**Kick-off: indoor delivery robot with three open trays**

Restaurants, hotels and clinics lose staff hours to carrying plates and supplies along the same corridors. Our dealers want a self-driving robot that staff load, that guests take things from, and that takes orders on a touch screen. Plan for 1,000 a year. It is a mid-priced product: cost matters, but a breakdown during service hours hurts us more. Processes and suppliers are open.

**Carrying**
- Payload: 10 kg on the bottom tray, 8 kg on each of the other two.
- Each tray holds two 230 mm plates side by side, with 180 mm of clear height.

**Size**
- Turns on the spot inside a 600 mm circle.
- At most 1,400 mm high at any screen position, and 70 kg empty, so that two people can load it into a van.

**Driving**
- 1 m/s on the level, ramps of 7 degrees, door sills of 12 mm.
- Quiet enough for a ward at night, and no marks on floors.
- It shares the floor with people. It must notice them, table edges and stair edges in time to stop.
- A 70 N sideways push at the top must not tip it.

**Power**
- Eight hours of work, then a recharge within five.
- It uses our existing wall dock: two spring contacts facing the robot, 112 and 138 mm above the floor, plus on top, up to 8 A at a voltage we can set.

**People**
- Screen of at least 12 inches, readable by a seated guest and a standing waiter.
- An emergency stop within a standing person's reach. It cuts the drive and holds the loaded robot on the ramp.
- Staff can push the robot away with a flat battery.
- Spilled drinks must not reach the electronics.

**Service**
- A dealer's technician changes the battery and any wheel on site with hand tools, without lifting off the upper structure.

**Design reasoning**

**What the brief asks of the machine**

With 60 kg of robot and 26 kg of load, I design for 86 kg. I take an 8 degree ramp and a 15 mm sill, to leave some reserve.

- Ramp: 86 × 9.81 × sin 8° = 117 N, or 5.0 N m at each of two 170 mm wheels.
- Energy: eight hours from 95% of a 25.2 V, 30 Ah pack (756 Wh) allows 90 W on average. Computers, display, light and sensors take about 44 W, and the two brakes 22 W while it drives.

**1. Two side columns, so that plates fit**

A central mast 80 mm wide would split the 508 mm tray floor into two lengths of 214 mm, too short for a 230 mm plate. Two columns beside the trays leave both ends open. Each column is an aluminium flat bar, 80 × 15 × 712 mm, with four M6 screws in each end. The deck plate and the upper plate tie the bars into a portal. A 70 N side push moves it by 70 × 712³ / (24 × 69,000 × 22,500) = 0.7 mm, if the plates hold the ends square. The columns lean back by 3.8 degrees.

The trays are 515 × 400 mm with cut corners. Square corners would sweep a 652 mm circle; the cut ones sweep about 545. The tray pitch is 226 mm.

**2. A heavy base, a light tower**

The base stacks an 8 mm steel chassis, a 5 mm steel mid plate and a 6 mm aluminium upper plate on turned posts. The battery passes through the chassis, between 44 and 158 mm above the floor. The 30 mm slot above the drum gives the lidar its view.

**3. Hub motors with brakes**

A geared motor in line with the wheel would have to fit between the wheel's inner face (173 mm from the middle) and the battery (67 mm). That leaves 106 mm, short for a 150 W motor with its reducer, and gears make noise. I choose direct-drive hub motors of 6 N m rated and 13.5 N m peak. The ramp's 5.0 N m rises to an estimated 5.7 with rolling drag.

The cast aluminium hub runs on a 6805 and a 6003 bearing on a fixed steel axle. Both motor cables leave through the axle's 10 mm bore. The tyre is natural rubber.

Each wheel has a spring-applied 6.5 N m brake. Together they give 13 N m against the 10 that the loaded robot asks on 8 degrees. If the tyres grip, they stop it, once closed, on a level floor in 0.28 m (153 N / 86 kg = 1.8 m/s², from 1 m/s), and down that ramp in 0.30 m from 0.5 m/s. Two brakes of 8 N m would need only 0.23 m on the level, but with all the load 100 mm forward they would leave no reserve against pitching. These leave 16 / 13 = 1.2.

**4. Rockers, so that the tyres keep their grip**

Six wheels fixed to one frame would hang a drive wheel over any dip. Instead, each side has a rocker with the drive wheel 100 mm behind its pivot and an idle wheel 72 mm ahead. The tyre therefore takes 72/172, or 42 %, of the pivot's load. Two springs of 19 N/mm, 60 mm each side of the pivot, give 2.4 N m a degree. Rubber buffers end the swing at 5.5 degrees; the foot of the ramp asks 5.

Each rocker's outer plate holds the axle in a slot open downward, so that the wheel drops out with its motor and brake. With a closed hole, the rocker would have to come out upward, after tower, shell and mid plate. The 10 mm plate is narrowest between axle and pivot, at about 26 mm. Half the loaded robot on one tyre, 50 mm outside the plate's middle, 66 mm behind that neck and doubled for a sill, bends it sideways with 2 × 422 × 50 = 42,000 N mm and upright with 2 × 422 × 66 = 56,000. That makes 42,000 / (26 × 10² / 6) + 56,000 / (10 × 26² / 6) = 147 MPa, and S355 yields at 355.

The front idlers are 100 mm omni wheels, 172 mm ahead of the axle. A 100 mm castor with 30 mm trail sweeps a 160 mm circle, and two abreast inside the drum could stand only about 145 mm forward. At the rear, 75 mm castors fit.

**5. A screen that tilts and holds**

The screen moves from 30 to 100 degrees above level. Its 2 kg, about 124 mm behind the hinge at the lowest angle, ask 2.4 N m. A self-locking worm motor of 2.5 N m through 20:30 teeth gives 3.5 N m after losses, at 24 degrees a second. The shaft is stainless steel; the C45 gears need hardened teeth, which the parts list doesn't ask for yet. A slip clutch protects them. At full tilt the screen's necks land on ribs backed by the deck plate.

**6. Seeing and stopping**

The lidar covers the room except behind the four post shrouds, one depth camera looks up from the drum for table edges, and one looks down from the deck for stairs. Two ultrasonic sensors and a range sensor sit in the front panel. The stop button, 1,024 mm up on the deck's rear, has two channels. It cuts the drive rail and drops the brakes while the computers stay on. A button lifts the brakes from the battery; with an empty one, latching levers behind the rear panel do it.

**7. Spills**

A kerb surrounds the deck's opening, and a tray under the hinge slot drains through a spout. Gears, motor and angle sensor lie outside that tray. The spout would drip onto the top tray, where food stands, so a clear cup hangs under it. The cup is 18 mm deep, holds about 200 ml and comes off with two screws.

The button pod stands on the deck. A collar 3.5 mm high and a grommet guard its cable hole, its screws end in blind bosses, and its buttons are sealed to IP65.

**Making it at 1,000 a year**

- Plates, steel brackets and tray carriers: laser cut, and bent where needed. A change needs no new tool.
- Covers and trays: injection moulded in ABS, PC-ABS or polycarbonate. Screw wells, ribs and seats come in one piece, but need draft, and a lean of about 3 degrees where the mould halves shut on each other.
- Large mouldings can differ from the metal by up to about 1 mm, so skirt, cap, deck floor and screen back have radial slots 1.2 mm longer than wide. The deck plate has them for the deck shell's screws.
- Hubs: gravity die cast, then turned at the seats. Tray brackets: pressure die cast, 6,000 a year.
- Rockers: welded from 10 mm S355 plates and a tube, then reamed in line.
- Bought: motors, brakes, idle wheels, bearings, battery, computers, display, sensors and tilt motor.

**Cables**

Power and drive boards lie on the chassis behind the dark panels. Everything that rises into the tower parts at two keyed plugs under the mid plate. Slack loops serve the rockers and the hinge.

**Assembly**

1. Fit lower posts and hangers to the chassis.
2. Build the hub motors into the rockers, lower these in and pin them; add omni wheels and castors from below.
3. Fit boards and springs, then the mid plate, whose screws draw the springs down by 7 mm.
4. Lift in the battery; add skirt and drum shell.
5. Build and wire the tower aside, with deck, screen and the two upper trays.
6. Set the tower on four posts, screw it down and fit the bottom tray.
7. Join the two plugs, then close the front and rear panels.

**Check against the brief**

The model below still lacks the side and rear sensors that this list asks for. It can't be released before they are in.

- Payload 10/8/8 kg: to be tested.
- Two 230 mm plates: met, 508 mm of floor.
- Clear height 180 mm: met, about 200 over all three trays, and 184 under the cup at the top tray's front. Hung under the deck's rear, the button pod would leave only 143, so it stands on top.
- Turning circle: met, about 545 mm.
- Height: met, about 1,250 mm with the screen upright.
- Mass: estimated at 60 kg; to be weighed.
- Speed: met by the motor; 1 m/s asks 112 rpm, and 150 W at 6 N m gives 239.
- Ramp: met on rated torque at 7 degrees, with 4.4 N m and an estimated 0.7 of drag against 6. At 8 degrees only 5% is left, so the drag must be measured; grip to be tested. On ramps it drives at 0.5 m/s.
- Sill: to be tested. It takes sills forward only, since the rear castors are smaller; the dealers have yet to be asked whether that will do. At 15 mm, a loaded robot on a slippery floor may stall. The thrust that the rear castors ask, at 12 mm too, must be worked out, and larger ones fitted if the tyres can't give it.
- Noise and floor marks: to be tested.
- Seeing obstacles: to be tested ahead. **Missed** at the sides: the four post shrouds hide about 60 degrees of the lidar's circle. Short-range sensors must cover these gaps; their places have to be worked out. **Missed** behind as well: the robot backs onto its dock, and needs a rear sensor for stair and table edges.
- Side push: to be tested; I estimate tipping at 85 N empty. With all the load 100 mm forward, a full brake stop has an estimated reserve of 1.2 against pitching; to be tested too.
- Eight hours: to be tested. Recharge: 30 Ah / 8 A = 3.75 h plus the taper; to be tested.
- Dock: met, bars at 112 and 138 mm, plus on top.
- Screen: size met, 13.3 inches; reading it seated and standing is to be tested.
- Emergency stop and hold on the ramp: met by the brakes' torque, factor 1.3; the tyres' grip is to be tested. The button is within a standing person's reach, 1,024 mm up and under 0.5 m from the robot's front edge.
- Pushing with a flat battery: met with the release button. The robot shuts down at 5% of its charge, and the remaining 0.05 × 756 = 38 Wh lift the brakes, at 22 W, for 1.7 hours. With a fully empty pack, staff need a hex key for two panel screws to reach the levers. These screws must stay, since they close off the battery's circuits and the levers from guests; a 2 mm key is clipped under the deck's rear.
- Spills: to be tested. The hinge's spout keeps the deck dry, and the cup under it keeps the drips off the top tray until it is full. Staff must empty it after a spill; the panel key fits its screws.
- Service: battery met, with the robot raised: two rear panel screws to reach its plugs, then six skirt and four cradle screws. Idle wheels met, with the skirt off. Drive wheels met, with the robot raised, the skirt off and both panels open: unplug the motor's two cables and the brake's lead, take out four brake screws and loosen the axle nut. The wheel then drops out through the chassis.
- Cost: not costed. The 24 injection moulds weigh most.
- Breakdowns in service: not shown; the life of bearings, brakes and tilt drive has to be worked out, then proved by an endurance run.

design.py (build123d, millimetres) builds the pieces and their assembly, and ends with product, the parts list, where each made piece names the folder of its shop programs. Its other words: bodies: what moves as one, the first standing still; joins: how the copies of a body hold; joints: a tree, each at 0 in the pose drawn; stops: copies that meet at the end of a range; couples: gears, screws, belts and cables; rolls: how it runs on the floor; springs: their two ends; cables: drawn only; order: each copy with the way it comes from, and how far; show: about six seconds of the product at work; along: threaded on before the wire is fixed; carries: the load of its use; yearly: how many are made in a year; spec: the ratings, loads, sizes and flows of such a product; drives: what moves each axis; tools: tool points with their payload. Part 1 of 4:

FILE: design.py
"""+x is forward, +y is its left; heights count from the floor."""

import functools
import math

from build123d import *


# ---------------------------------------------------------------- sizes: skin
RADIUS = 250
WALL = 3  # drum mouldings
SKIN = 2.5  # all other mouldings
SEAM = 0.4
GLUE = 0.1  # bond line
DRAFT = 1
SHUT_OFF = 3  # degrees of lean where a mould's cavity shuts on its core
SLOT_PLAY = 1.2  # screw slots between a large moulding and a metal piece are this much longer than wide
GATE_RELIEF = 8  # hole in a plate for the stub of a moulding's sprue

SKIRT_Z, DRUM_SEAM_Z, SHOULDER_Z, DRUM_TOP = 36, 77, 181, 194  # the skirt clears a 15 mm step on a ramp
DRUM_TOP_RADIUS = 233
KERB_X, KERB_Z = 207, 51  # the floor of the skirt steps up at the front
PANEL_Z = (65, 173)
PANEL_EDGE_X = {1: 97, -1: -36}  # front and rear panel; upright so that the shell draws
PANEL_CORNER = 9
PANEL_SCREW_Y, PANEL_SCREW_Z = 52, 73
PANEL_SEAT_X, PANEL_SHEET = 235, 3  # the bracket behind each panel
SONAR_ANGLES, SONAR_Z, SONAR_D = (35, -35), 146, 16
RANGER_WIDTH, RANGER_HEIGHT, RANGER_Z = 88, 11, 150
BEVEL_WINDOW_RADII, BEVEL_WINDOW_ANGLE = (235, 245), 12
CHARGE_X, CHARGE_Z, CHARGE_SCREW_Y = -244, (112, 138), 32  # charging bars
CHARGE_BAR, TERMINAL_SLEEVE, TERMINAL = (88, 14, 5), 6, 0.8

PAN_Z, RING_Z, CAP_TOP = 224, (234, 259), 273
RING_WALL = 3
SHROUD_X, SHROUD_SIZE = 100, (54, 30)

COLUMN_X, COLUMN_WIDTH, LEAN = 20, 134, 3.8  # middle at the cap, width, degrees backward
COLUMN_INNER_Y, COLUMN_SPLIT_Y = 218, 226
COLUMN_Z = {"lower": (282, 614), "upper": (614, 940)}
COVER_SCREW_X = 51
COVER_SCREW_Z = {"lower": (316, 601), "upper": (627, 925)}  # the lowest lie behind the bottom brackets
COVER_WELL = 3.5
STUB_FLARE = 8

TRAY_LENGTH, TRAY_WIDTH, TRAY_HEIGHT = 515, 400, 30
TRAY_NOSE, TRAY_SIDE = 184, 364  # straight lengths of an end and of a side
TRAY_Z = [276 + 226 * level for level in range(3)]
TRAY_FLOOR, MAT = 23, 1
TRAY_SCREWS = [(x, y) for x in (-150, 150) for y in (-45, 45)]
TRAY_RIB_X, TRAY_RIB_Y = (-175, -60, 60, 175), (-170, -90, 90, 170)
GRIP_LENGTH, GRIP_Z, GRIP_DEPTH = 90, (4.5, 12.5), 3.2  # finger scoop in each cut corner
RAIL_LENGTH, RAIL_HEIGHT, RAIL_LUG = 248, 13, (130, 20)
CARRIER_SHEET = 2
BRACKET_LENGTH, BRACKET_TOP, BRACKET_DROP = 200, 48, 11
BRACKET_SCREW_X, BRACKET_SCREW_Z, CLAMP_SCREW_Z = 28, 14, 36
LEDGE_X, LEDGE_REACH = (48, 72), 9  # the carrier lands on these

DECK_Z, DECK_TOP = 954, 992
DECK_WINDOW_WIDTH, DECK_WINDOW_TOP = 136, 971
PANE, PANE_RADII, PANE_FOOT = 2, (231, 247), 227  # the pane lies back in the deck's rim, square to the camera's view
POD_X, POD_SIZE, POD_Z = -195, (44, 144), 1051  # it stands on the deck, out of the top tray's clear height
POD_COLLAR = 3.5  # keeps spills on the deck out of the pod's cable hole; with the skin it is as thick as the grommet asks
CUP_SIZE, CUP_Z, CUP_SCREW_Y = (80, 196), 936, 84  # the cup under the drip tray's spout
POD_SCREW_Y, BUTTON_Y, BUTTON_Z, BUTTON_D = 59, {"stop": 0, "power": -32, "release": 32}, 1024, 16
BUTTON_HOLE, BUTTON_KEY = 16.2, (1.7, 9.8)  # IEC 60947-5-1 cut-out; width and reach of its notch
PLINTH_X, PLINTH_WIDTH, PLINTH_TOP, PLINTH_SLOPE = (5, 170), 356, 1003, 10
PLINTH_SCREWS = [(x, y) for x in (38, 152) for y in (-134, 134)]

SCREEN_EDGE, SCREEN_ANGLE = (118, 1006.5), 30  # x and z of the lower edge of the glass; degrees above level
SCREEN_HEIGHT, SCREEN_WIDTH, SCREEN_THICK, SCREEN_CORNER = 240, 320, 10, 14
GLASS, TAPE, BEZEL, GLASS_ROOM = 1.1, 0.5, 1.5, 1
LCD_SIZE, LCD_MIDDLE, LCD_POCKET = (184, 302), 125, 7  # 13.3 inch panel
CAMERA_AT = (228, -45)
BACK_BULGE = 14
BACK_SCREWS = [(u, y) for u in (14, 228) for y in (-135, 135)]
SCREEN_COMPUTER_SCREWS = [(u, y) for u in (95, 155) for y in (-50, 50)]

# ---------------------------------------------------------------- sizes: frame
CHASSIS_Z, CHASSIS_SHEET, CHASSIS_RADIUS = 96, 8, 243
POST_D, POST_LENGTH, LOWER_POST_LENGTH, POST_THREAD = 16, 70, 60, 18
MID_SHEET, MID_RADIUS, UPPER_SHEET, UPPER_RADIUS = 5, 232, 6, 244
CHASSIS_TOP = CHASSIS_Z + CHASSIS_SHEET
MID_Z = CHASSIS_TOP + LOWER_POST_LENGTH
MID_TOP = MID_Z + MID_SHEET
UPPER_Z = MID_TOP + POST_LENGTH
UPPER_TOP = UPPER_Z + UPPER_SHEET
DECK_PLATE_Z, DECK_SHEET, DECK_PLATE_RADIUS = DECK_Z + WALL, 4, 243
DECK_PLATE_TOP = DECK_PLATE_Z + DECK_SHEET
SPINE_WIDTH, SPINE_THICK, SPINE_THREAD = 80, 15, 20
SPINE_Y = COLUMN_INNER_Y + SKIN + SPINE_THICK / 2
SPINE_SCREW_X = (-30, -10, 10, 30)
SIDES = (1, -1)  # left, right


def corners(x, y, middle=(0, 0)):
    return [(middle[0] + i * x, middle[1] + j * y) for j in SIDES for i in SIDES]


LOWER_POSTS, UPPER_POSTS = corners(124, 180), corners(104, 183)
RISER_X, RISER_Y = -86, 183  # the tower's leads pass here, before each rear post
RISERS = [(RISER_X, side * RISER_Y) for side in SIDES]
TOWER_PLUG_AT, TOWER_PLUG, TOWER_SOCKET = (-148, 135, MID_Z - 9), (20, 16, 9), 24  # their mating face; length, width and height of a plug; length of a socket
SKIRT_SCREWS = corners(108, 203) + [(198, 0), (-175, 0)]
SHELL_SCREWS, PAN_SCREWS, CAP_SCREWS = corners(55, 95), corners(150, 110), corners(170, 60)
DECK_SCREWS, DECK_PROPS = corners(195, 105) + corners(75, 190), corners(48, 85, (-68, 0))
CASTER_X, CASTER_Y, CASTER_HOLES = -153, 95, (21, 28)  # as far out as they can swivel inside the skirt
CASTERS = [(CASTER_X, side * CASTER_Y) for side in SIDES]
CASTER_D, CASTER_TRAIL, CASTER_PLATE = 75, 20, (56, 70, 2.5)
BATTERY_SIZE, BATTERY_Z = (190, 134, 114), 44
CRADLE_SHEET, STRAP_SHEET, PAD = 2, 1.5, 2
CRADLE_SCREWS, STRAP_SCREWS, PANEL_BRACKET_SCREWS = corners(112, 36), [(112, 0), (-112, 0)], corners(219, 30)
BOARD, BOARD_CORNER, SPACER, LONG_SPACER = 1.6, 3, 10, 15
DRIVE_BOARD_SIZE, POWER_BOARD_SIZE, BASE_BOARD_HOLES, BASE_BOARD_X = (96, 150), (96, 200), (43.5, 70), 163.5
DRIVE_BOARD_HOLES = corners(*BASE_BOARD_HOLES)[1::2] + corners(BASE_BOARD_HOLES[0], 35)[::2]  # the front pair stands between the omni wheels
DECK_BOARD_SIZE, DECK_BOARD_HOLES, DECK_BOARD_X = (70, 100), (30, 45), -70
ANGLE_BOARD_SIZE, ANGLE_BOARD_HOLE, ANGLE_PLUG_X = (56, 16), 15, -24.5
COMPUTER_X, COMPUTER_HOLES, COMPUTER_SIDE = -40, (32, 55), 49
LIDAR_X, LIDAR_D, LIDAR_HOLES = 120, 66, (29, 29)
CAMERA_SHEET, CAMERA_FOOT, CAMERA_LIP, CAMERA_SCREW_Y = 2, 24, 9, 22  # of both brackets
BASE_CAMERA_X, BASE_CAMERA_TILT, BASE_CAMERA_RISE, BASE_CAMERA_AT = 204, 43, 20, 13  # first bend, degrees up, length of the rising leg, from the second bend to the screws
DECK_CAMERA_X, DECK_CAMERA_TILT, DECK_CAMERA_AT = 213, 47, 20  # bend, degrees down, from the bend to the screws
SPEAKERS, SPEAKER_HOLE = [(-20, 150), (-20, -150)], 25

# ---------------------------------------------------------------- sizes: wheels and suspension
TYRE_D, RIM_D, HUB_FACE_Y = 170, 154, 173
AXLE_Z = TYRE_D / 2
HUB_COVER, HUB_WIDTH, MAGNET_SEAT_D = 4, 44, 140
HUB_SCREW_RADIUS, HUB_SCREWS = 73.5, 6
COVER_BEARING, SHELL_BEARING, BEARING_Z = (25, 37, 7), (17, 35, 10), (4, 34)  # 6805 and 6003: bore, outside, width
SEAL_D, SEAL_WIDTH = 35, 5  # shaft seal 25 x 35 x 5
COLLAR_D, COLLAR_FLAT, SHANK_D, SHANK_FLATS, AXLE_BORE = 28, 12.5, 20, 17, 10
LEAD_SLOT, LEAD_Z = 8, (13, 23)  # the cables leave the bore through this slot, in a bend of three diameters
AXLE_THREAD, AXLE_PITCH, AXLE_END, AXLE_WASHER = 16, 1.5, -45, 3
STACK_Z = (11, 35)
ENCODER_RING = (38, 48, 2)  # bore, outside, thickness
BRAKE_D, BRAKE_THICK, BRAKE_SCREWS, BRAKE_LEVER = 104, 18, corners(32, 32), 78
DRIVER_D, DRIVER_FLATS, DRIVER_LENGTH = 50, 44, 12  # the square boss of the hub cover, which turns the brake's disc
# Each side has a rocker of its own, with the drive wheel behind its pivot and an omni wheel before it. The body stands on the two pivots and on the rear casters.
# The pivots lie high and far forward, so that the rear casters stay down in a stop. Two opposed springs hold each rocker to the body, with 2.4 N m a degree.
ARM_Y, FRONT_ARM_Y, ARM_SHEET, ARM_HUB = 147, 90, 10, 15
PIVOT, ARM_SWING = (100, 55), 5.5  # from the axle; the foot of an 8 degree ramp asks 5 degrees, a 15 mm step 3
OMNI_D, OMNI_WIDTH, OMNI_X, OMNI_COLLAR = 100, 38, 172, 2  # it needs no room to swivel, so it is larger than a caster, and stands further forward
OMNI_Y = FRONT_ARM_Y - ARM_SHEET / 2 - OMNI_COLLAR - OMNI_WIDTH / 2
TUBE_D, TUBE_WALL, TUBE_LENGTH = 22, 3, ARM_Y - FRONT_ARM_Y - ARM_SHEET
SPRING_WIRE, SPRING_D, SPRING_COILS, SPRING_FREE, SPRING_FITTED, SPRING_LEVER = 2.8, 23, 4, 35, 28, 60  # 19 N/mm
SPRING_SEAT, SPRING_PEG = (17, 30, 3), 12  # an ISO 7089 washer M16, and the width of the cheek's peg that passes through it
BUFFER_D, BUFFER_LENGTH, BUFFER_STUD = 15, 15, 10
SPRINGS = [(PIVOT[0] + end * SPRING_LEVER, side * ARM_Y) for side in SIDES for end in SIDES]
PIN_D, BUSH_D, CLIP_D = 12, 14, 9
HANGER_SHEET, HANGER_LENGTH, HANGER_Y = 6, 40, (ARM_Y + FRONT_ARM_Y) / 2
HANGER_GAP = TUBE_LENGTH + 2 * (ARM_SHEET + 1 + 0.4)  # a bush's flange each side, and play for the welding
HANGER_WIDTH, HANGER_RISE, HANGER_SCREWS = HANGER_GAP + 2 * HANGER_SHEET, AXLE_Z + PIVOT[1] - CHASSIS_TOP, corners(10, 13)

# ---------------------------------------------------------------- sizes: screen hinge
HINGE_X, HINGE_Z, TILT_RANGE = 134, 981, 70
SHAFT_D, SHAFT_Y, SHAFT_FLAT, FLAT_Y, JOURNAL_D = 10, (-81, 98), 4.25, (-76, 90), 8
# The necks' barrels and the cover's hump are round about the hinge, so the screen's edge sweeps over them with a gap of 5 at most, which takes no finger.
NECK_RADIUS, NECK_WALL, NECK_ARC = 25, 3, (50, 220)  # degrees from forward: the barrels close the cover's slot at every tilt
NECK_LENGTH, NECK_Y, NECK_SCREW_Y, NECK_SEAT, NECK_SINK = 64, 34, 20, 24.5, 10
SLOT_X, SLOT_Y = (HINGE_X - NECK_RADIUS - 1, HINGE_X + 17), NECK_Y + NECK_LENGTH / 2 + 1
DRIP_X, DRIP_Y, DRIP_TOP, DRIP_WALL = (103, 164), 73, 988, 2  # the tray under the slot
DRIP_SHELF_X, STOP_RIB_Y, STOP_RIB = 149, (8, 21, 34, 47, 60), 1.5  # its front lies on the deck plate, with the ribs that end the tilt
SPOUT_D, SPOUT_BORE, SPOUT_Z = 10, 6, DECK_Z - 1.5
MOTOR_SHAFT_D, MOTOR_FLAT = 6, 2.5
TONGUE_TOP, TONGUE_THICK, TONGUE_LENGTH = -1.6, 3.5, 27
TONGUE_SCREW_U, TONGUE_SCREW_Y = 16, (-22, 0, 22)
MODULE, GEAR_TEETH, PINION_TEETH, BACKLASH = 1, 30, 20, 0.08
GEAR_Y, GEAR_FACE, GEAR_LENGTH, PINION_LENGTH = 76, 7, 15, 14
PINION_OFFSET = (-24, -7)  # 25 between the centres
CHEEK_Y, CHEEK_SHEET = (-76.2, 92.2), 3
MOTOR_FACE_Y = CHEEK_Y[1] + CHEEK_SHEET
HINGE_CLIP_D, HINGE_GROOVE = 6, (MOTOR_FACE_Y + 0.1, MOTOR_FACE_Y + 0.85)  # for a DIN 6799 clip: it and the gear hold the shaft endways on the motor's cheek
GEARMOTOR_HOLES = [(x, z) for x in (9, -24) for z in (-9, 9)]  # from its shaft
HINGE_SCREWS = [(x, y) for x in (-70, 44) for y in (-55, 70)]  # from the hinge axis

STANDOFF_HOLE, CABLE_HOLE, IN_CLIP = 4.2, 16, 3.9  # the last: from a cable clip's foot to its cables
CLEAR = {3: 3.4, 4: 4.5, 5: 5.5, 6: 6.6, 8: 9}
PITCH = {3: 0.5, 4: 0.7, 5: 0.8, 6: 1, 8: 1.25}
ADD, CUT, KEEP = Mode.ADD, Mode.SUBTRACT, Mode.INTERSECT
BELOW = (Align.CENTER, Align.CENTER, Align.MIN)


# ---------------------------------------------------------------- features
def tan(degrees):
    return math.tan(math.radians(degrees))


def polar(radius, degrees, middle=(0, 0)):
    return (middle[0] + radius * math.cos(math.radians(degrees)), middle[1] + radius * math.sin(math.radians(degrees)))


def outline(points, plane=Plane.XY):
    """A polygon; a third number rounds that corner."""
    area = sum(a[0] * b[1] - a[1] * b[0] for a, b in zip(points, points[1:] + points[:1]))
    with BuildSketch() as sketch:
        Polygon(*[p[:2] for p in (points if area > 0 else points[::-1])], align=None)
        for x, y, radius in (p for p in points if len(p) == 3):
            fillet(sketch.vertices().sort_by_distance((x, y, 0))[0], radius)
    return plane * sketch.sketch


def mirrored(half):
    """The whole of an outline that is given for x > 0."""
    return half + [(-p[0], *p[1:]) for p in half[::-1]]


def oblong(x0, x1, y0, y1, radius=0, plane=Plane.XY):
    return outline([(*p, radius) if radius else p for p in ((x0, y0), (x1, y0), (x1, y1), (x0, y1))], plane)


def on_side(side, points):
    """An outline that is given for the left side, on that side."""
    return [(x, side * y, *r) for x, y, *r in points]


def arc_slot(middle, radius, start, end, width, plane):
    """A slot with round ends along an arc between two angles."""
    with BuildSketch() as slot:
        with BuildLine():
            for edge in (radius - width / 2, radius + width / 2):
                ThreePointArc(*[polar(edge, angle, middle) for angle in (start, (start + end) / 2, end)])
            for angle, way in ((start, -90), (end, 90)):
                ThreePointArc(*[polar(width / 2, angle + k * way, polar(radius, angle, middle)) for k in range(3)])
        make_face()
    return plane * slot.sketch


def level(z):
    return Plane.XY.offset(z)


def turn(points, mode=ADD):
    """Revolves a profile of (radius, z) about z."""
    revolve(outline(points, Plane.XZ), Axis.Z, mode=mode)


def block(x0, x1, y0, y1, z0, z1, radius=0, mode=ADD):
    extrude(oblong(x0, x1, y0, y1, radius, level(z0)), z1 - z0, mode=mode)


def pegs(places, z0, z1, d0, d1=None, mode=ADD, plane=Plane.XY):
    """Round bosses or holes from z0 (diameter d0) to z1 (diameter d1)."""
    (low, d_low), (high, d_high) = sorted([(z0, d0), (z1, d1 or d0)])
    with Locations(*[plane * Pos(x, y, low) for x, y in places]):
        if d_low == d_high:
            Cylinder(d0 / 2, high - low, align=BELOW, mode=mode)
        else:
            Cone(d_low / 2, d_high / 2, high - low, align=BELOW, mode=mode)


def holes(places, z0, z1, d0, d1=None, plane=Plane.XY):
    pegs(places, z0, z1, d0, d1, CUT, plane)


def screw_slots(places, z0, z1, d0, d1=None, middle=(0, 0)):
    """Like holes, but drawn out toward the middle of their pattern, the way that a moulding shrinks."""
    for x, y in places:
        with BuildSketch(level(z0), mode=Mode.PRIVATE) as slot:
            with Locations((x, y)):
                SlotCenterToCenter(SLOT_PLAY, d0, rotation=math.degrees(math.atan2(y - middle[1], x - middle[0])))
        extrude(slot.sketch, z1 - z0, taper=math.degrees(math.atan((d0 - (d1 or d0)) / 2 / (z1 - z0))), mode=CUT)


def edges_at(part, z):
    return part.edges().filter_by(lambda edge: all(abs((edge @ t).Z - z) < 0.001 for t in (0, 0.4, 1)))


def well_edges(part, places, z, d):
    """Round those places at that height, the circles of about that diameter."""
    circles = edges_at(part, z).filter_by(GeomType.CIRCLE)
    return [edge for edge in circles if abs(2 * edge.radius - d) < 1 and any(math.dist(place, (edge.arc_center.X, edge.arc_center.Y)) < 0.1 for place in places)]


def tap_drill_depth(size, depth):
    return depth + 3 * PITCH[size]


def tapped(places, size, depth, plane):
    """Blind threads that go in against the plane's normal, with the drill's point."""
    core, bottom = size - PITCH[size], -tap_drill_depth(size, depth)
    holes(places, 0, -depth, size, plane=plane)
    holes(places, -depth, bottom, core, plane=plane)
    holes(places, bottom, bottom - 0.3 * core, core, 0.01, plane=plane)


def sheet_section(points, thickness, plane):
    """The section of bent sheet along its middle line; each inside radius is one thickness."""
    ways = [(Vector(b) - Vector(a)).normalized() for a, b in zip(points, points[1:])]
    faces = []
    for side in SIDES:
        face = []
        for point, before, after in zip(points, ways[:1] + ways, ways + ways[-1:]):
            mitre, bend = (before + after) / (1 + before.dot(after)), before.cross(after).Z
            corner = (point[0] - side * mitre.Y * thickness / 2, point[1] + side * mitre.X * thickness / 2)
            face.append((*corner, thickness if side * bend > 0 else 2 * thickness) if abs(bend) > 0.01 else corner)
        faces += face[::side]
    return outline(faces, plane)


def column_x(z):
    return COLUMN_X - (z - CAP_TOP) * tan(LEAN)


def drum_radius(z):
    return RADIUS - (z - DRUM_SEAM_Z) * tan(DRAFT)


def skirt_radius(z):
    return RADIUS - (DRUM_SEAM_Z - SEAM / 2 - z) * tan(2 * DRAFT)


def deck_radius(z):
    return RADIUS - (z - COLUMN_Z["upper"][1]) * tan(DRAFT)


def facing(point, way):
    """A place whose z axis points that way, with its x axis as near to the robot's as can be."""
    way = Vector(way).normalized()
    return Plane(point, x_dir=(0, 1, 0) if abs(way.X) > 0.99 else Vector(1, 0, 0) - way * way.X, z_dir=way).location


UP, DOWN = (0, 0, 1), (0, 0, -1)
ORIGIN = [(0, 0)]
SLOPE = Vector(-math.cos(math.radians(SCREEN_ANGLE)), 0, math.sin(math.radians(SCREEN_ANGLE)))
GLASS_NORMAL = Vector(SLOPE.Z, 0, -SLOPE.X)
SCREEN = Plane((SCREEN_EDGE[0], 0, SCREEN_EDGE[1]), x_dir=SLOPE, z_dir=GLASS_NORMAL)  # x up the glass, y to the right
HINGE_IN_SCREEN = SCREEN.to_local_coords(Vector(HINGE_X, 0, HINGE_Z))


# ---------------------------------------------------------------- base mouldings, drawn about the robot's upright axis
@functools.cache
def skirt_body(inset=0):
    """The skirt as one solid, or the room inside its wall."""
    floor, top = SKIRT_Z + inset, DRUM_SEAM_Z - SEAM / 2
    rise = inset * tan(22.5)
    with BuildPart() as body:
        turn([(0, floor), (skirt_radius(floor) - inset, floor, 5 - inset), (RADIUS - inset, top), (0, top)])
        step = [(KERB_X - rise - 5, floor - 5), (KERB_X - rise + KERB_Z - SKIRT_Z, KERB_Z + inset, 4 + inset), (RADIUS + 9, KERB_Z + inset), (RADIUS + 9, floor - 5)]
        extrude(outline(step, Plane.XZ), RADIUS, both=True, mode=CUT)
        if inset:
            fillet(edges_at(body, KERB_Z + inset).filter_by(GeomType.CIRCLE), inset / 2)
    return body.part


def panel_opening(end, gap=0):
    """Side view of the front (1) or rear (-1) dark panel."""
    edge, far = PANEL_EDGE_X[end] - end * gap, end * (RADIUS + 9)
    low, high = PANEL_Z[0] - gap, PANEL_Z[1] + gap
    return outline([(edge, low, PANEL_CORNER + gap), (far, low), (far, high), (edge, high, PANEL_CORNER + gap)], Plane.XZ)


WHEEL_SLOT = [(-86, 223, 6), (86, 223, 6), (86, 169, 6), (56, 169, 6), (56, 137, 6), (-48, 137, 6), (-48, 169, 6), (-86, 169, 6)]
OMNI_SLOT = [(110, 41, 6), (235, 41, 6), (235, 68, 20), (228, 87, 6), (204, 87, 6), (204, 104, 6), (110, 104, 6)]


def make_skirt():
    with BuildPart() as skirt:
        add(skirt_body())
        add(skirt_body(WALL), mode=CUT)
        for end in SIDES:
            extrude(panel_opening(end, SEAM), RADIUS + 9, both=True, mode=CUT)
        holes(CASTERS, SKIRT_Z - 1, SKIRT_Z + WALL + 1, 123, 124)
        for side in SIDES:
            extrude(outline(on_side(side, WHEEL_SLOT), level(SKIRT_Z - 1)), WALL + 1.1, mode=CUT)
            extrude(outline(on_side(side, OMNI_SLOT), level(SKIRT_Z - 1)), KERB_Z + WALL + 1.1 - SKIRT_Z, taper=-DRAFT, mode=CUT)
        pegs(SKIRT_SCREWS, SKIRT_Z + 1, CHASSIS_Z, 17.5, 14.5)  # screw wells
        holes(SKIRT_SCREWS, SKIRT_Z, CHASSIS_Z - WALL, 12.5, 9.5)
        screw_slots(SKIRT_SCREWS, CHASSIS_Z - WALL, CHASSIS_Z, CLEAR[4])
        fillet(well_edges(skirt, SKIRT_SCREWS, SKIRT_Z + WALL, 17.5), WALL / 2)
    return skirt.part


@functools.cache
def drum_body(inset=0):
    low, top, rise = DRUM_SEAM_Z + SEAM / 2, DRUM_TOP - inset, inset * tan(22.5)
    with BuildPart() as body:
        turn([(0, low), (drum_radius(low) - inset, low), (drum_radius(SHOULDER_Z - rise) - inset, SHOULDER_Z - rise, 5 - inset), (DRUM_TOP_RADIUS - rise, top, 5 - inset), (0, top)])
    return body.part


def bevel_window_plan(more=0):
    inner, outer = BEVEL_WINDOW_RADII
    with BuildSketch(level(SHOULDER_Z - 4)) as plan:
        SlotArc(CenterArc((0, 0), (inner + outer) / 2, 1 - BEVEL_WINDOW_ANGLE, 2 * BEVEL_WINDOW_ANGLE - 2), outer - inner + 2 * more)
    return plan.sketch


def make_drum_shell():
    with BuildPart() as shell:
        add(drum_body())
        add(drum_body(WALL), mode=CUT)
        for end in SIDES:
            extrude(panel_opening(end, SEAM), RADIUS + 9, both=True, mode=CUT)
        extrude(bevel_window_plan(), 20, mode=CUT)
        holes([(LIDAR_X, 0)], DRUM_TOP - WALL, DRUM_TOP, LIDAR_D + 2)
        for x, y in corners(SHROUD_X - 4, UPPER_POSTS[0][1]):  # posts and cables pass under the shrouds
            block(x - 19, x + 19, y - 10, y + 10, DRUM_TOP - WALL, DRUM_TOP, 8, CUT)
        pegs(SHELL_SCREWS, MID_TOP, DRUM_TOP - 1, 14.5, 16)  # screw wells
        holes(SHELL_SCREWS, MID_TOP + WALL, DRUM_TOP, 9.5, 11)
        holes(SHELL_SCREWS, MID_TOP, MID_TOP + WALL, CLEAR[4])
    return shell.part


BEVEL_GATE, BEVEL_GATE_Z = polar(sum(BEVEL_WINDOW_RADII) / 2, BEVEL_WINDOW_ANGLE - 1), (179, 186.5)  # behind one end, out of the camera's sight


def make_bevel_window():
    with BuildPart() as window:
        add(drum_body())
        add(drum_body(WALL), mode=CUT)
        extrude(bevel_window_plan(-GLUE), 20, mode=KEEP)
        pegs([BEVEL_GATE], *BEVEL_GATE_Z, 2.6, 2.8)  # the stub of the sprue
    return window.part


def drum_band(z0, z1, inset0, inset1, radius=drum_radius):
    return [(radius(z0) - inset0, z0), (radius(z1) - inset0, z1), (radius(z1) - inset1, z1), (radius(z0) - inset1, z0)]


PANEL_SCREWS = [(side * PANEL_SCREW_Y, PANEL_SCREW_Z) for side in SIDES]


def panel_ribs(end):
    """They bear on the rims of chassis and mid plate.."""
    with BuildPart() as ribs:
        for z, rim in ((CHASSIS_Z + CHASSIS_SHEET / 2, CHASSIS_RADIUS), (MID_Z + MID_SHEET / 2, MID_RADIUS)):
            turn([(rim + 0.5, z - 0.5), (drum_radius(z) - 2, z - 0.95), (drum_radius(z) - 2, z + 0.95), (rim + 0.5, z + 0.5)])
        with BuildSketch():
            for side in SIDES:
                add(outline([(end * RADIUS, side * 80), (end * RADIUS, side * RADIUS), (end * 115, side * RADIUS), (end * 115, side * 90)]))
        extrude(amount=MID_TOP, mode=KEEP)
    return ribs.part


def panel_tongues(end):
    """They slide behind the shell's sides and keep the panel's ends flush.."""
    edge, low, high = PANEL_EDGE_X[end], 125, 155
    face = math.sqrt((drum_radius(high) - WALL) ** 2 - edge**2) - 0.5
    root = math.sqrt((drum_radius(low) - WALL + 0.2) ** 2 - (face - 1.6) ** 2)
    with BuildPart() as tongues:
        for side in SIDES:
            section = oblong(*sorted((side * face, side * (face - 1.6))), low, high, 0, Plane.YZ.offset(end * root))
            tip = oblong(*sorted((side * (face - 0.2), side * (face - 1.4))), low + 1, high - 1, 0, Plane.YZ.offset(edge - end * 8))
            loft([section, tip], ruled=True)
    return tongues.part


def panel_body(end):
    """It slides on along x, and is held by two screws; its edges have draft from a ridge 1 under its face."""
    (low, high), seat = PANEL_Z, PANEL_SEAT_X + SKIN
    section = [(0, low + 0.1), (1, low), (WALL, low + 0.14), (WALL, high - 0.14), (1, high), (0, high - 0.1)]
    with BuildPart() as bosses:
        pegs(PANEL_SCREWS, end * PANEL_SEAT_X, end * RADIUS, 10, 10.8, plane=Plane.YZ)
        pegs(ORIGIN, low, high, 2 * RADIUS - WALL, mode=KEEP)
    with BuildPart() as panel:
        turn([(drum_radius(z) - inset, z) for inset, z in section])
        extrude(Pos(end * 0.3, 0, 0) * panel_opening(end, 0.3), RADIUS + 9, both=True, mode=KEEP)
        add([bosses.part, panel_ribs(end), panel_tongues(end)])
        holes(PANEL_SCREWS, end * seat, end * RADIUS, 6.2, 6.8, plane=Plane.YZ)
        holes(PANEL_SCREWS, end * PANEL_SEAT_X, end * seat, CLEAR[3], plane=Plane.YZ)
    return panel.part


def sonar_place(angle):
    return facing((*polar(drum_radius(SONAR_Z - SONAR_D / 2), angle), SONAR_Z), (*polar(1, angle), 0))


def make_front_panel(drilled=True):
    with BuildPart() as panel:
        add(panel_body(1))
        extrude(oblong(-RANGER_WIDTH / 2, RANGER_WIDTH / 2, RANGER_Z - RANGER_HEIGHT / 2, RANGER_Z + RANGER_HEIGHT / 2, 3, Plane.YZ), RADIUS + 9, mode=CUT)
        for angle in SONAR_ANGLES if drilled else ():
            holes(ORIGIN, -9, 3, SONAR_D, plane=Plane(sonar_place(angle)))
    return panel.part


CHARGE_SCREWS = [(side * CHARGE_SCREW_Y, z) for z in CHARGE_Z for side in SIDES]


def make_rear_panel():
    half, low, high = CHARGE_BAR[0] / 2 + 2, CHARGE_Z[0] - 12, CHARGE_Z[1] + 12
    with BuildPart() as panel:
        add(panel_body(-1))
        with BuildPart(mode=Mode.PRIVATE) as pad:  # flat seat of the charging bars
            extrude(oblong(-half - WALL, half + WALL, low - WALL, high + WALL, 7, Plane.YZ.offset(CHARGE_X + WALL)), -9, taper=-3)
            turn(drum_band(low - 9, high + 9, WALL / 2, 20), KEEP)
        add(pad.part)
        extrude(oblong(-half, half, low, high, 4, Plane.YZ.offset(CHARGE_X)), -9, taper=-3, mode=CUT)
        holes(CHARGE_SCREWS, CHARGE_X, CHARGE_X + WALL, TERMINAL_SLEEVE + 0.4, plane=Plane.YZ)
    return panel.part


def make_charging_bar():
    length, width, thick = CHARGE_BAR
    screws = [(side * CHARGE_SCREW_Y, 0) for side in SIDES]
    with BuildPart() as bar:
        with BuildSketch():
            SlotOverall(length, width)
        extrude(amount=thick)
        holes(screws, 0, thick, 4)
    return bar.part


def shroud_plan(x, y, z, inset=0):
    length, width = SHROUD_SIZE
    return oblong(x - length / 2 + inset, x + length / 2 - inset, y - width / 2 + inset, y + width / 2 - inset, 7 - inset, level(z))


SHROUDS = corners(SHROUD_X, UPPER_POSTS[0][1])
RING_INSIDE = RADIUS - RING_WALL


def make_ring_pan():
    seat = RING_Z[0]
    with BuildPart() as pan:
        turn([(0, PAN_Z), (RADIUS - 9, PAN_Z, 4), (RADIUS - 0.5, seat - 1.5), (RADIUS - 0.5, seat), (RING_INSIDE - 0.2, seat), (RING_INSIDE - 0.3, seat + 3),
              (RING_INSIDE - 1.8, seat + 3), (RING_INSIDE - 2, seat - 2.5), (RADIUS - 10, PAN_Z + SKIN, 4 - SKIN), (0, PAN_Z + SKIN)])
        for x, y in SHROUDS:  # they hide the posts and cables in the lidar slot
            extrude(shroud_plan(x, y, DRUM_TOP), PAN_Z + 1 - DRUM_TOP, taper=-DRAFT)
            extrude(shroud_plan(x, y, DRUM_TOP, SKIN), PAN_Z + SKIN - DRUM_TOP, taper=-DRAFT, mode=CUT)
        pegs(PAN_SCREWS, PAN_Z + 1, UPPER_Z, 7.5, 7)
        holes(PAN_SCREWS, PAN_Z + 2, UPPER_Z, 2.65, 2.9)
        pegs(ORIGIN, PAN_Z + 1, UPPER_Z, 4.4, 4)
        fillet([edge for edge in edges_at(pan, PAN_Z) if edge.length < SHROUD_SIZE[0]], SKIN / 2)  # the shrouds' roots
    return pan.part


RING_GAP = 0.5  # butt joint at the rear


def make_light_ring():
    with BuildPart() as ring:
        turn([(RING_INSIDE, RING_Z[0]), (RADIUS, RING_Z[0]), (RADIUS, RING_Z[1]), (RING_INSIDE, RING_Z[1])])
        block(-RADIUS - 1, 0, -RING_GAP / 2, RING_GAP / 2, *RING_Z, mode=CUT)
    return ring.part


def stub_side(root, tip, inset=0, past=0):
    """Side view of the flared stub on which a column's covers end."""
    way, x, half, lean = math.copysign(1, tip - root), column_x(tip), COLUMN_WIDTH / 2 - inset, abs(tip - root) * tan(SHUT_OFF)
    points = [(half + STUB_FLARE + 2 + inset, root - way * (inset + 4)), (half + STUB_FLARE + 2 + inset, root - way * inset), (half + lean, root - way * inset, STUB_FLARE + inset), (half, tip + way * past)]
    return [(x + u, *rest) for u, *rest in mirrored(points)]


def column_stubs(root, tip, radius, inset=0):
    """Both stubs as solids, or the rooms inside them."""
    way = math.copysign(1, tip - root)
    with BuildPart() as stubs:
        extrude(outline(stub_side(root, tip, inset, bool(inset)), Plane.XZ), RADIUS + 1, both=True)
        turn([(0, root - way * 9), (radius(root - way * 9) - inset, root - way * 9), (radius(tip + way * 2) - inset, tip + way * 2), (0, tip + way * 2)], KEEP)
        inner = COLUMN_INNER_Y + min(inset, 2)
        extrude(outline(mirrored([(inner - 0.4, root - way * 9), (inner, tip + way * 2)]), Plane.YZ), RADIUS, both=True, mode=CUT)
    return stubs.part


def cap_radius(z):
    return RADIUS - (z - RING_Z[1]) * tan(DRAFT)


@functools.cache
def cap_body(inset=0):
    low, top = RING_Z[1], CAP_TOP - inset
    with BuildPart() as body:
        turn([(0, low), (cap_radius(low) - inset, low), (cap_radius(top) - inset, top, 3.5 - inset), (0, top)])
        add(column_stubs(CAP_TOP, COLUMN_Z["lower"][0] - SEAM / 2, cap_radius, inset))
    return body.part


def make_cap():
    with BuildPart() as cap:
        add(cap_body())
        add(cap_body(SKIN), mode=CUT)
        pegs(CAP_SCREWS + ORIGIN, UPPER_TOP, CAP_TOP - 1, 14, 15.5)  # screw wells and a middle foot
        holes(CAP_SCREWS + ORIGIN, UPPER_TOP + SKIN, CAP_TOP, 9.5, 11)
        fillet(well_edges(cap, CAP_SCREWS + ORIGIN, CAP_TOP - SKIN, 15.5), SKIN / 2)
        foot = COLUMN_INNER_Y - 0.1
        cove = [(foot - 2, CAP_TOP - 1), (foot - 2, CAP_TOP), (foot, CAP_TOP, 1.5), (foot, CAP_TOP + 2), (foot + 1, CAP_TOP + 2), (foot + 1, CAP_TOP - 1)]
        for side in SIDES:  # it rounds the root of each stub, between the ledges of the bottom bracket
            extrude(outline([(side * y, *rest) for y, *rest in cove], Plane.YZ.offset(column_x(TRAY_Z[0] + BRACKET_SCREW_Z))), LEDGE_X[0] - 1, both=True)
        screw_slots(CAP_SCREWS, UPPER_TOP, UPPER_TOP + SKIN, CLEAR[4])
        holes(UPPER_POSTS, CAP_TOP - SKIN, CAP_TOP, CABLE_HOLE)  # the tower lifts off after its two plugs and the four screws under these
    return cap.part


# ---------------------------------------------------------------- columns
def leaning(points, z0, z1, side, mode=ADD):
    """A plan outline about the column's middle, drawn up along its lean."""
    plan = outline([(column_x(z0) + x, side * y, *r) for x, y, *r in points], level(z0))
    extrude(plan, (z1 - z0) / math.cos(math.radians(LEAN)), dir=(-tan(LEAN), 0, 1), mode=mode)


def cover_span(part):
    return COLUMN_Z[part][0] + SEAM / 2, COLUMN_Z[part][1] - SEAM / 2


def cover_screws(part):
    return [(column_x(z) + way * COVER_SCREW_X, z) for z in COVER_SCREW_Z[part] for way in SIDES]


def tray_levels(part):
    return [z for z in TRAY_Z if COLUMN_Z[part][0] < z + BRACKET_SCREW_Z < COLUMN_Z[part][1]]


def bracket_screws(z):
    return [(column_x(z + BRACKET_SCREW_Z) + way * BRACKET_SCREW_X, z + BRACKET_SCREW_Z) for way in SIDES]


def fixing_screw(z):
    return (column_x(z + BRACKET_SCREW_Z), z + BRACKET_SCREW_Z)


def clamp_screw(z):
    return (column_x(z + CLAMP_SCREW_Z), z + CLAMP_SCREW_Z)


@functools.cache
def outer_cover_body(part, side, inset=0):
    (z0, z1), half = cover_span(part), COLUMN_WIDTH / 2 - inset
    with BuildPart() as body:
        leaning(mirrored([(half, COLUMN_SPLIT_Y), (half - 1, RADIUS + 4)]), z0, z1, side)
        pegs(ORIGIN, z0, z1, 2 * (RADIUS - inset), mode=KEEP)
        long_edges = [e for e in body.edges() if e.length > 300 and abs(e.center().Y) > COLUMN_SPLIT_Y + 1]
        fillet(long_edges, 4 - inset)
    return body.part


def outer_cover(part, side):
    seat = COLUMN_INNER_Y + COVER_WELL + SKIN
    with BuildPart() as bosses:
        pegs(cover_screws(part), -side * seat, -side * RADIUS, 6, 6.9, plane=Plane.XZ)
        pegs(ORIGIN, *COLUMN_Z[part], 2 * RADIUS - SKIN, mode=KEEP)
    with BuildPart() as cover:
        add(outer_cover_body(part, side))
        add(outer_cover_body(part, side, SKIN), mode=CUT)
        add(bosses.part)
        for x, z in cover_screws(part):
            holes([(x, z)], -side * seat, -side * (math.sqrt(RADIUS**2 - x**2) - SKIN - 0.5), 2.4, 2, plane=Plane.XZ)
    return cover.part


@functools.cache
def inner_cover_body(part, side, inset=0):
    half = COLUMN_WIDTH / 2 - inset
    with BuildPart() as body:
        leaning(mirrored([(half - 5 + 0.4 * inset, COLUMN_INNER_Y + inset, 3.5 - inset), (half - 0.2, COLUMN_SPLIT_Y - 3 + 0.4 * inset), (half, COLUMN_SPLIT_Y)]), *cover_span(part), side)
    return body.part


def inner_cover(part, side):
    face, floor = -side * COLUMN_INNER_Y, -side * (COLUMN_INNER_Y + COVER_WELL)
    with BuildPart() as cover:
        add(inner_cover_body(part, side))
        add(inner_cover_body(part, side, SKIN), mode=CUT)
        pegs(cover_screws(part), face - side, floor - side * SKIN, 10.5, 10.2, plane=Plane.XZ)
        holes(cover_screws(part), face, floor, 6.6, 6.4, plane=Plane.XZ)
        holes(cover_screws(part), floor, floor - side * SKIN, 3.2, plane=Plane.XZ)
        for z in tray_levels(part):  # behind the brackets
            holes([*bracket_screws(z), fixing_screw(z)], face, face - side * SKIN, 10.8, plane=Plane.XZ)
            holes([clamp_screw(z)], face, face - side * SKIN, CLEAR[4], plane=Plane.XZ)
    return cover.part


def make_left_lower_cover():
    return outer_cover("lower", 1)


def make_left_upper_cover():
    return outer_cover("upper", 1)


def make_right_lower_cover():
    return outer_cover("lower", -1)


def make_right_upper_cover():
    return outer_cover("upper", -1)


def make_left_lower_lining():
    return inner_cover("lower", 1)


def make_left_upper_lining():
    return inner_cover("upper", 1)


def make_right_lower_lining():
    return inner_cover("lower", -1)


def make_right_upper_lining():
    return inner_cover("upper", -1)


SPINE_HEIGHT = DECK_PLATE_Z - UPPER_TOP


def in_spine(points):
    return [(x - column_x(UPPER_TOP), z - UPPER_TOP) for x, z in points]


def spine_screws(z):
    return [(column_x(z) + x, side * SPINE_Y) for side in SIDES for x in SPINE_SCREW_X]


def make_spine():
    """Flat bar with mitred ends."""
    half, shift = SPINE_WIDTH / 2 / math.cos(math.radians(LEAN)), -SPINE_HEIGHT * tan(LEAN)
    with BuildPart() as spine:
        extrude(outline([(-half, 0), (half, 0), (shift + half, SPINE_HEIGHT), (shift - half, SPINE_HEIGHT)], Plane.XZ), SPINE_THICK / 2, both=True)
        tapped([(x, 0) for x in SPINE_SCREW_X], 6, SPINE_THREAD, Plane(facing((0, 0, 0), DOWN)))
        tapped([(x, 0) for x in SPINE_SCREW_X], 6, SPINE_THREAD, Plane(facing((shift, 0, SPINE_HEIGHT), UP)))
        for z in TRAY_Z:
            holes(in_spine([*bracket_screws(z), fixing_screw(z)]), -SPINE_THICK, SPINE_THICK, 5, plane=Plane.XZ)
            holes(in_spine([clamp_screw(z)]), -SPINE_THICK, SPINE_THICK, 4, plane=Plane.XZ)
    return spine.part


# ---------------------------------------------------------------- trays
def tray_plan(z, inset=0):
    nose, flank = (TRAY_LENGTH / 2, TRAY_NOSE / 2, 36), (TRAY_SIDE / 2, TRAY_WIDTH / 2, 26)
    with BuildSketch() as plan:
        add(outline(mirrored([(flank[0], -flank[1], flank[2]), (nose[0], -nose[1], nose[2]), nose, flank])))
        if inset:
            offset(amount=-inset)
    return level(z) * plan.sketch


@functools.cache
def tray_body():
    with BuildPart() as dish:
        extrude(tray_plan(TRAY_FLOOR, 3.3), TRAY_HEIGHT, taper=-3)
        fillet(edges_at(dish, TRAY_FLOOR), SKIN / 2)
    with BuildPart() as body:
        extrude(tray_plan(0), TRAY_HEIGHT, taper=DRAFT)
        fillet(body.edges().group_by(Axis.Z)[-1], 0.8)
        add(dish.part, mode=CUT)
    return body.part


def rail_side(more=0):
    """Side view of a rail, or of its opening in the tray."""
    lug, rail, low, high, bend = RAIL_LUG[0] / 2 + more, RAIL_LENGTH / 2 + more, RAIL_HEIGHT + more, RAIL_LUG[1] + more, 2 * CARRIER_SHEET
    foot = [(rail + (bend + 1) * tan(SHUT_OFF), -1)] if more else [(rail, -1), (rail, bend)]  # above the bend the ends lean by the shut-off angle
    return outline(mirrored([*foot, (rail - (low - bend) * tan(SHUT_OFF), low, 2), (lug + 3, low, 2), (lug, high, 2)]), Plane.XZ)


def grip_faces(end):
    """The middle of each cut corner of one end; z points out of the wall and y up."""
    middle = [(end * (TRAY_LENGTH + TRAY_SIDE) / 4, side * (TRAY_WIDTH + TRAY_NOSE) / 4, 0) for side in SIDES]
    normals = [Vector(end * (TRAY_WIDTH - TRAY_NOSE), side * (TRAY_LENGTH - TRAY_SIDE), 0).normalized() for side in SIDES]
    return [Plane(point, x_dir=Vector(UP).cross(normal), z_dir=normal) for point, normal in zip(middle, normals)]


def grip(face):
    half, (low, high) = GRIP_LENGTH / 2, GRIP_Z
    with BuildPart() as scoop:
        loft([oblong(-half, half, low, high, 0, face), oblong(4 - half, half - 4, high - 1.5, high - 0.3, 0, face.offset(-GRIP_DEPTH))], ruled=True)
    return scoop.part


def grip_backing(face):
    with BuildPart() as backing:
        back, under = -GRIP_DEPTH - 1.6, TRAY_FLOOR - SKIN
        section = [(-2, GRIP_Z[0]), (back + 0.2, GRIP_Z[1] - 2), (back, under, SKIN / 2), (back - 2, under), (back - 2, under + 1), (-2, under + 1)]
        extrude(outline(section, Plane(face.origin, x_dir=face.z_dir, z_dir=-face.x_dir)), GRIP_LENGTH / 2, both=True)
    return backing.part


def make_tray():
    under = TRAY_FLOOR - SKIN
    with BuildPart() as ribs:  # they stand on the carrier
        for x in TRAY_RIB_X:
            extrude(oblong(x - 0.8, x + 0.8, TRAY_RIB_Y[0], TRAY_RIB_Y[-1], 0, level(under)), CARRIER_SHEET - under, taper=0.6)
        for y in TRAY_RIB_Y:
            extrude(oblong(-TRAY_LENGTH / 2, TRAY_LENGTH / 2, y - 0.8, y + 0.8, 0, level(under)), CARRIER_SHEET - under, taper=0.6)
        extrude(tray_plan(0, SKIN / 2 + 0.6), TRAY_HEIGHT, taper=DRAFT, mode=KEEP)
    with BuildPart() as hollow:
        extrude(tray_plan(0, SKIN + 0.2), under, taper=DRAFT)
        fillet(edges_at(hollow, under), SKIN / 2)
    with BuildPart() as tray:
        add(tray_body())
        add(hollow.part, mode=CUT)
        add(ribs.part)
        for side in SIDES:  # the carrier's rails show through the sides
            extrude(Pos(0, side * TRAY_WIDTH / 2, 0) * rail_side(SEAM), 4, both=True, mode=CUT)
        faces = grip_faces(1) + grip_faces(-1)
        add([grip_backing(face) for face in faces])
        add([grip(face) for face in faces], mode=CUT)
        for places, foot in ((TRAY_SCREWS, CARRIER_SHEET), (ORIGIN, 0)):  # screw wells and the gate's well
            pegs(places, foot, under + 1, 13.5, 14.5)
            holes(places, foot + SKIN, TRAY_FLOOR, 9, 10)
        holes(TRAY_SCREWS, CARRIER_SHEET, CARRIER_SHEET + SKIN, 4)
        fillet(well_edges(tray, TRAY_SCREWS + ORIGIN, under, 14.5), SKIN / 2)
    return tray.part


def make_tray_mat():
    """Non-slip lining that covers the screw wells."""
    with BuildPart() as mat:
        extrude(tray_plan(0, 4.8), MAT)
    return mat.part


def make_tray_carrier():
    flange, rail = TRAY_WIDTH / 2 - CARRIER_SHEET / 2, RAIL_LENGTH / 2
    with BuildPart() as carrier:
        extrude(sheet_section([(-flange, RAIL_LUG[1]), (-flange, CARRIER_SHEET / 2), (flange, CARRIER_SHEET / 2), (flange, RAIL_LUG[1])], CARRIER_SHEET, Plane.YZ), rail, both=True)
        extrude(rail_side(), TRAY_WIDTH, both=True, mode=KEEP)
        extrude(outline(mirrored([(rail, -180), (195, -110, 15), (195, 110, 15), (rail, 180)])), CARRIER_SHEET)
        for y0, y1 in ((-150, -105), (-70, 70), (105, 150)):
            block(-105, 105, y0, y1, 0, CARRIER_SHEET, 12, CUT)
        holes(TRAY_SCREWS, 0, CARRIER_SHEET, STANDOFF_HOLE)
        for z in TRAY_Z:  # one pair of holes for each level
            holes([(x, BRACKET_SCREW_Z) for x, _ in bracket_screws(z)], -TRAY_WIDTH, TRAY_WIDTH, CLEAR[5], plane=Plane.XZ)
    return carrier.part


BRACKET_THICK = COLUMN_INNER_Y - TRAY_WIDTH / 2 - 0.3
BRACKET_BOSSES = [(way * BRACKET_SCREW_X, BRACKET_SCREW_Z) for way in SIDES]
BRACKET_FIXING = [(0, BRACKET_SCREW_Z)]  # its own screw, which holds it until the carrier is in


def bracket_slope(more=0):
    """Section of what the flare's sloping face leaves away."""
    return outline([(TRAY_HEIGHT - 10, more - 8), (BRACKET_TOP + 1, BRACKET_THICK - 2.5 + more), (BRACKET_TOP + 1, -8)], Plane.YZ)


def bracket_pockets():
    """Coring: one pocket behind the tray's side, one in the flare, against the column.."""
    with BuildPart() as front:
        extrude(oblong(-BRACKET_LENGTH / 2 + 3.5, BRACKET_LENGTH / 2 - 3.5, 2.5, TRAY_HEIGHT - 2, 5), BRACKET_THICK - WALL, taper=2)
        holes(BRACKET_BOSSES, 0, BRACKET_THICK, 10.5, 12.3)
        fillet(front.edges().group_by(Axis.Z)[-1], 1)
    with BuildPart() as back:
        extrude(outline(mirrored([(71.5, TRAY_HEIGHT + 0.5, 1.2), (60.5, BRACKET_TOP - 4, 2)]), level(BRACKET_THICK)), -14, taper=2)
        extrude(bracket_slope(3.8), BRACKET_LENGTH, both=True, mode=CUT)
    return front.part, back.part

def tray_bracket(gusset):
    """x along the tray, y up, z from the tray's side to the column."""
    half, flare = BRACKET_LENGTH / 2, COLUMN_WIDTH / 2 - 5
    with BuildPart() as bracket:
        shape = mirrored([(half, -0.5, 2), (half, TRAY_HEIGHT + 0.5, 7), (flare + 12, TRAY_HEIGHT + 0.5, 26), (flare, BRACKET_TOP, 2)])
        extrude(outline(shape, level(BRACKET_THICK)), -BRACKET_THICK, taper=1.5)
        extrude(bracket_slope(), half, both=True, mode=CUT)
        if gusset:
            extrude(outline(mirrored([(flare + 3, -BRACKET_DROP, 2), (flare + 14, 1)]), level(BRACKET_THICK)), -WALL, taper=3)
        for pocket in bracket_pockets():
            add(pocket, mode=CUT)
        for near, far in (LEDGE_X, (-LEDGE_X[1], -LEDGE_X[0])):
            loft([oblong(near, far, -2.8, 0.4, 0, level(BRACKET_THICK)), oblong(near + 0.7, far - 0.7, -2.3, -0.1, 0, level(-LEDGE_REACH))], ruled=True)
        pegs(BRACKET_BOSSES + BRACKET_FIXING, BRACKET_THICK, COLUMN_INNER_Y + SKIN - TRAY_WIDTH / 2, 10.3, 10)  # they bear on the spine
        holes(BRACKET_BOSSES, 0, BRACKET_THICK, 5.5, 6.8)
        holes(BRACKET_BOSSES, BRACKET_THICK, BRACKET_THICK + WALL, 6.8, 7)
        holes(BRACKET_FIXING, BRACKET_THICK - WALL, BRACKET_THICK + WALL, CLEAR[5], 6)
    return bracket.part


def make_tray_bracket():
    return tray_bracket(gusset=True)


def make_bottom_bracket():
    return tray_bracket(gusset=False)


# ---------------------------------------------------------------- deck
DECK_STUB_Z = COLUMN_Z["upper"][1] + SEAM / 2
HINGE_OPENING = (48, 160, -112, 122)
KERB, KERB_NOTCH = (2, 3), (103, 118, 1.2)  # it keeps spills on the deck out of that opening, and is lower where the cover's trough crosses it


@functools.cache
def deck_body(inset=0):
    top = DECK_TOP - inset
    with BuildPart() as body:
        turn([(0, DECK_STUB_Z), (deck_radius(DECK_STUB_Z) - inset, DECK_STUB_Z), (deck_radius(top - 3) - inset, top - 3, 3.5 - inset), (RADIUS - 14, top, 20), (0, top)])
    return body.part


def hinge_opening():
    with BuildPart() as opening:
        extrude(oblong(*HINGE_OPENING, 8, level(DECK_TOP - SKIN)), SKIN + KERB[1], taper=DRAFT)
    return opening.part


def deck_window_front(gap=0, x=RADIUS - 40):
    half, top = DECK_WINDOW_WIDTH / 2 + gap, DECK_WINDOW_TOP + gap
    return outline(mirrored([(half + 3, DECK_Z - bool(gap)), (half, top, 7 + gap)]), Plane.YZ.offset(x))


def deck_side(reach=RADIUS + 1):
    """Side view of the shell, whose rim drops to a tab at each column."""
    tabs = stub_side(DECK_Z, DECK_STUB_Z)
    return outline([(reach, DECK_TOP), (reach, DECK_Z), *tabs[2:-2], (-reach, DECK_Z), (-reach, DECK_TOP)], Plane.XZ)


def make_deck_shell():
    ceiling = DECK_TOP - SKIN
    with BuildPart() as shell:
        add(deck_body())
        add(deck_body(SKIN), mode=CUT)
        extrude(deck_side(), RADIUS + 1, both=True, mode=KEEP)
        extrude(deck_window_front(GLUE), 50, mode=CUT)
        block(*[edge + way * KERB[0] for edge, way in zip(HINGE_OPENING, (-1, 1, -1, 1))], DECK_TOP, DECK_TOP + KERB[1], 8 + KERB[0])
        block(*KERB_NOTCH[:2], -RADIUS, RADIUS, DECK_TOP + KERB_NOTCH[2], DECK_TOP + KERB[1], mode=CUT)
        add(hinge_opening(), mode=CUT)
        pegs(DECK_SCREWS, DECK_PLATE_TOP, ceiling + 1, 7.5, 8.3)  # for M3 inserts
        holes(DECK_SCREWS, DECK_PLATE_TOP, DECK_PLATE_TOP + 7, 4)
        holes(DECK_SCREWS, DECK_PLATE_TOP + 7, ceiling, 3.8, 3.4)
        pegs(DECK_PROPS, DECK_PLATE_TOP + 0.3, ceiling + 1, 7, 7.8)  # they pass a leaning hand on to the plate
        holes(DECK_PROPS, DECK_PLATE_TOP, ceiling, 5, 4.5)
        pegs(PLINTH_SCREWS, ceiling - 6, ceiling + 1, 6, 6.3)
        holes(PLINTH_SCREWS, ceiling - 6, DECK_TOP, 2.3)
        pegs(POD_SCREWS, ceiling - 8, ceiling + 1, 6, 6.3)  # blind, since a spill can stand in the pod's wells
        holes(POD_SCREWS, ceiling - 6, DECK_TOP, 2.3)
        pegs([POD_CABLE_HOLE], DECK_TOP - 1, DECK_TOP + POD_COLLAR, 19.8, 19.5)
        holes([POD_CABLE_HOLE], ceiling, DECK_TOP + POD_COLLAR, CABLE_HOLE)
    return shell.part


def pane_radius(z, behind=0):
    """Of the pane's outer face, or of one so far behind it."""
    slope = (PANE_RADII[1] - PANE_RADII[0]) / (DECK_WINDOW_TOP - PANE - DECK_Z)
    return PANE_RADII[0] + slope * (z - DECK_Z) - behind * math.hypot(1, slope)


def window_body(gap=0):
    """The window as one solid, with the foot that is bonded into the deck's floor; with a gap, the floor's notch."""
    foot, top = PANE_FOOT - gap, DECK_WINDOW_TOP + 1
    with BuildPart() as body:
        turn([(foot, DECK_Z), (foot + 0.1, DECK_PLATE_Z), (pane_radius(DECK_PLATE_Z, PANE), DECK_PLATE_Z), (pane_radius(top, PANE), top), (deck_radius(top), top), (deck_radius(DECK_Z), DECK_Z)])
        extrude(deck_window_front(gap), 50, mode=KEEP)
    return body.part


def window_recess():
    with BuildPart() as recess:
        turn([(pane_radius(DECK_Z), DECK_Z), (pane_radius(DECK_WINDOW_TOP), DECK_WINDOW_TOP), (RADIUS + 5, DECK_WINDOW_TOP), (RADIUS + 5, DECK_Z)])
        extrude(deck_window_front(-PANE), 50, mode=KEEP)
    return recess.part


def make_deck_window():
    with BuildPart() as window:
        add(window_body())
        add(window_recess(), mode=CUT)
    return window.part


def floor_radius(z):
    return deck_radius(DECK_PLATE_Z) - SKIN - 0.3 + (z - DECK_PLATE_Z) * tan(DRAFT)


POD_SCREWS = [(POD_X + 2, side * POD_SCREW_Y) for side in SIDES]
POD_CABLE_HOLE = (POD_X + 9, -36)
CUP_SCREWS = [(HINGE_X, side * CUP_SCREW_Y) for side in SIDES]
BASE_CAMERA_SCREWS, DECK_CAMERA_SCREWS = [[(bend - CAMERA_FOOT + 8, side * CAMERA_SCREW_Y) for side in SIDES] for bend in (BASE_CAMERA_X, DECK_CAMERA_X)]
SPEAKER_SCREWS = [(x + way * SPEAKER_HOLE, y) for x, y in SPEAKERS for way in SIDES]
HINGE_BOLTS = [(HINGE_X + x, y) for x, y in HINGE_SCREWS]


@functools.cache
def deck_floor_body():
    with BuildPart() as body:
        pegs(ORIGIN, DECK_Z, DECK_PLATE_Z, 2 * floor_radius(DECK_Z), 2 * floor_radius(DECK_PLATE_Z))
        add(column_stubs(DECK_Z, DECK_STUB_Z, floor_radius))
        block(-RADIUS, RADIUS, -RADIUS, RADIUS, DECK_PLATE_Z, DECK_TOP, mode=CUT)
    return body.part


def deck_floor_rooms():
    with BuildPart() as rooms:
        add(column_stubs(DECK_Z, DECK_STUB_Z, lambda z: RADIUS + SKIN, SKIN))
    return rooms.part


def make_deck_floor():
    with BuildPart() as floor:
        add(deck_floor_body())
        add(deck_floor_rooms(), mode=CUT)
        screw_slots(DECK_SCREWS, DECK_Z, DECK_PLATE_Z, CLEAR[3])
        screw_slots(DECK_SCREWS, DECK_Z, DECK_Z + 1.7, 6.8, CLEAR[3])
        holes(CUP_SCREWS, DECK_Z, DECK_PLATE_Z, CLEAR[4])
        holes(HINGE_BOLTS + SPEAKER_SCREWS + DECK_CAMERA_SCREWS, DECK_PLATE_Z - 1.5, DECK_PLATE_Z, 5.5, 6)  # room for the screws' tips
        add(window_body(GLUE), mode=CUT)
        holes([(HINGE_X, 0)], DECK_Z, DECK_PLATE_Z, SPOUT_D + 0.6, SPOUT_D + 0.4)  # for the drip tray's spout
        for x, y in SPEAKERS:  # sound slots
            with BuildSketch(level(DECK_Z)):
                with Locations((x, y)), GridLocations(0, 6, 1, 5):
                    SlotOverall(26, 3)
            extrude(amount=WALL, mode=CUT)
    return floor.part


def pod_plan(z, inset=0):
    depth, width = POD_SIZE
    return oblong(POD_X - depth / 2 + inset, POD_X + depth / 2 - inset, -width / 2 + inset, width / 2 - inset, 5 - inset, level(z))


POD_DRAFT = 1.5


def button_place(name):
    x = POD_X - POD_SIZE[0] / 2 + (BUTTON_Z - DECK_TOP) * tan(POD_DRAFT)
    return facing((x, BUTTON_Y[name], BUTTON_Z), (-1, 0, tan(POD_DRAFT)))
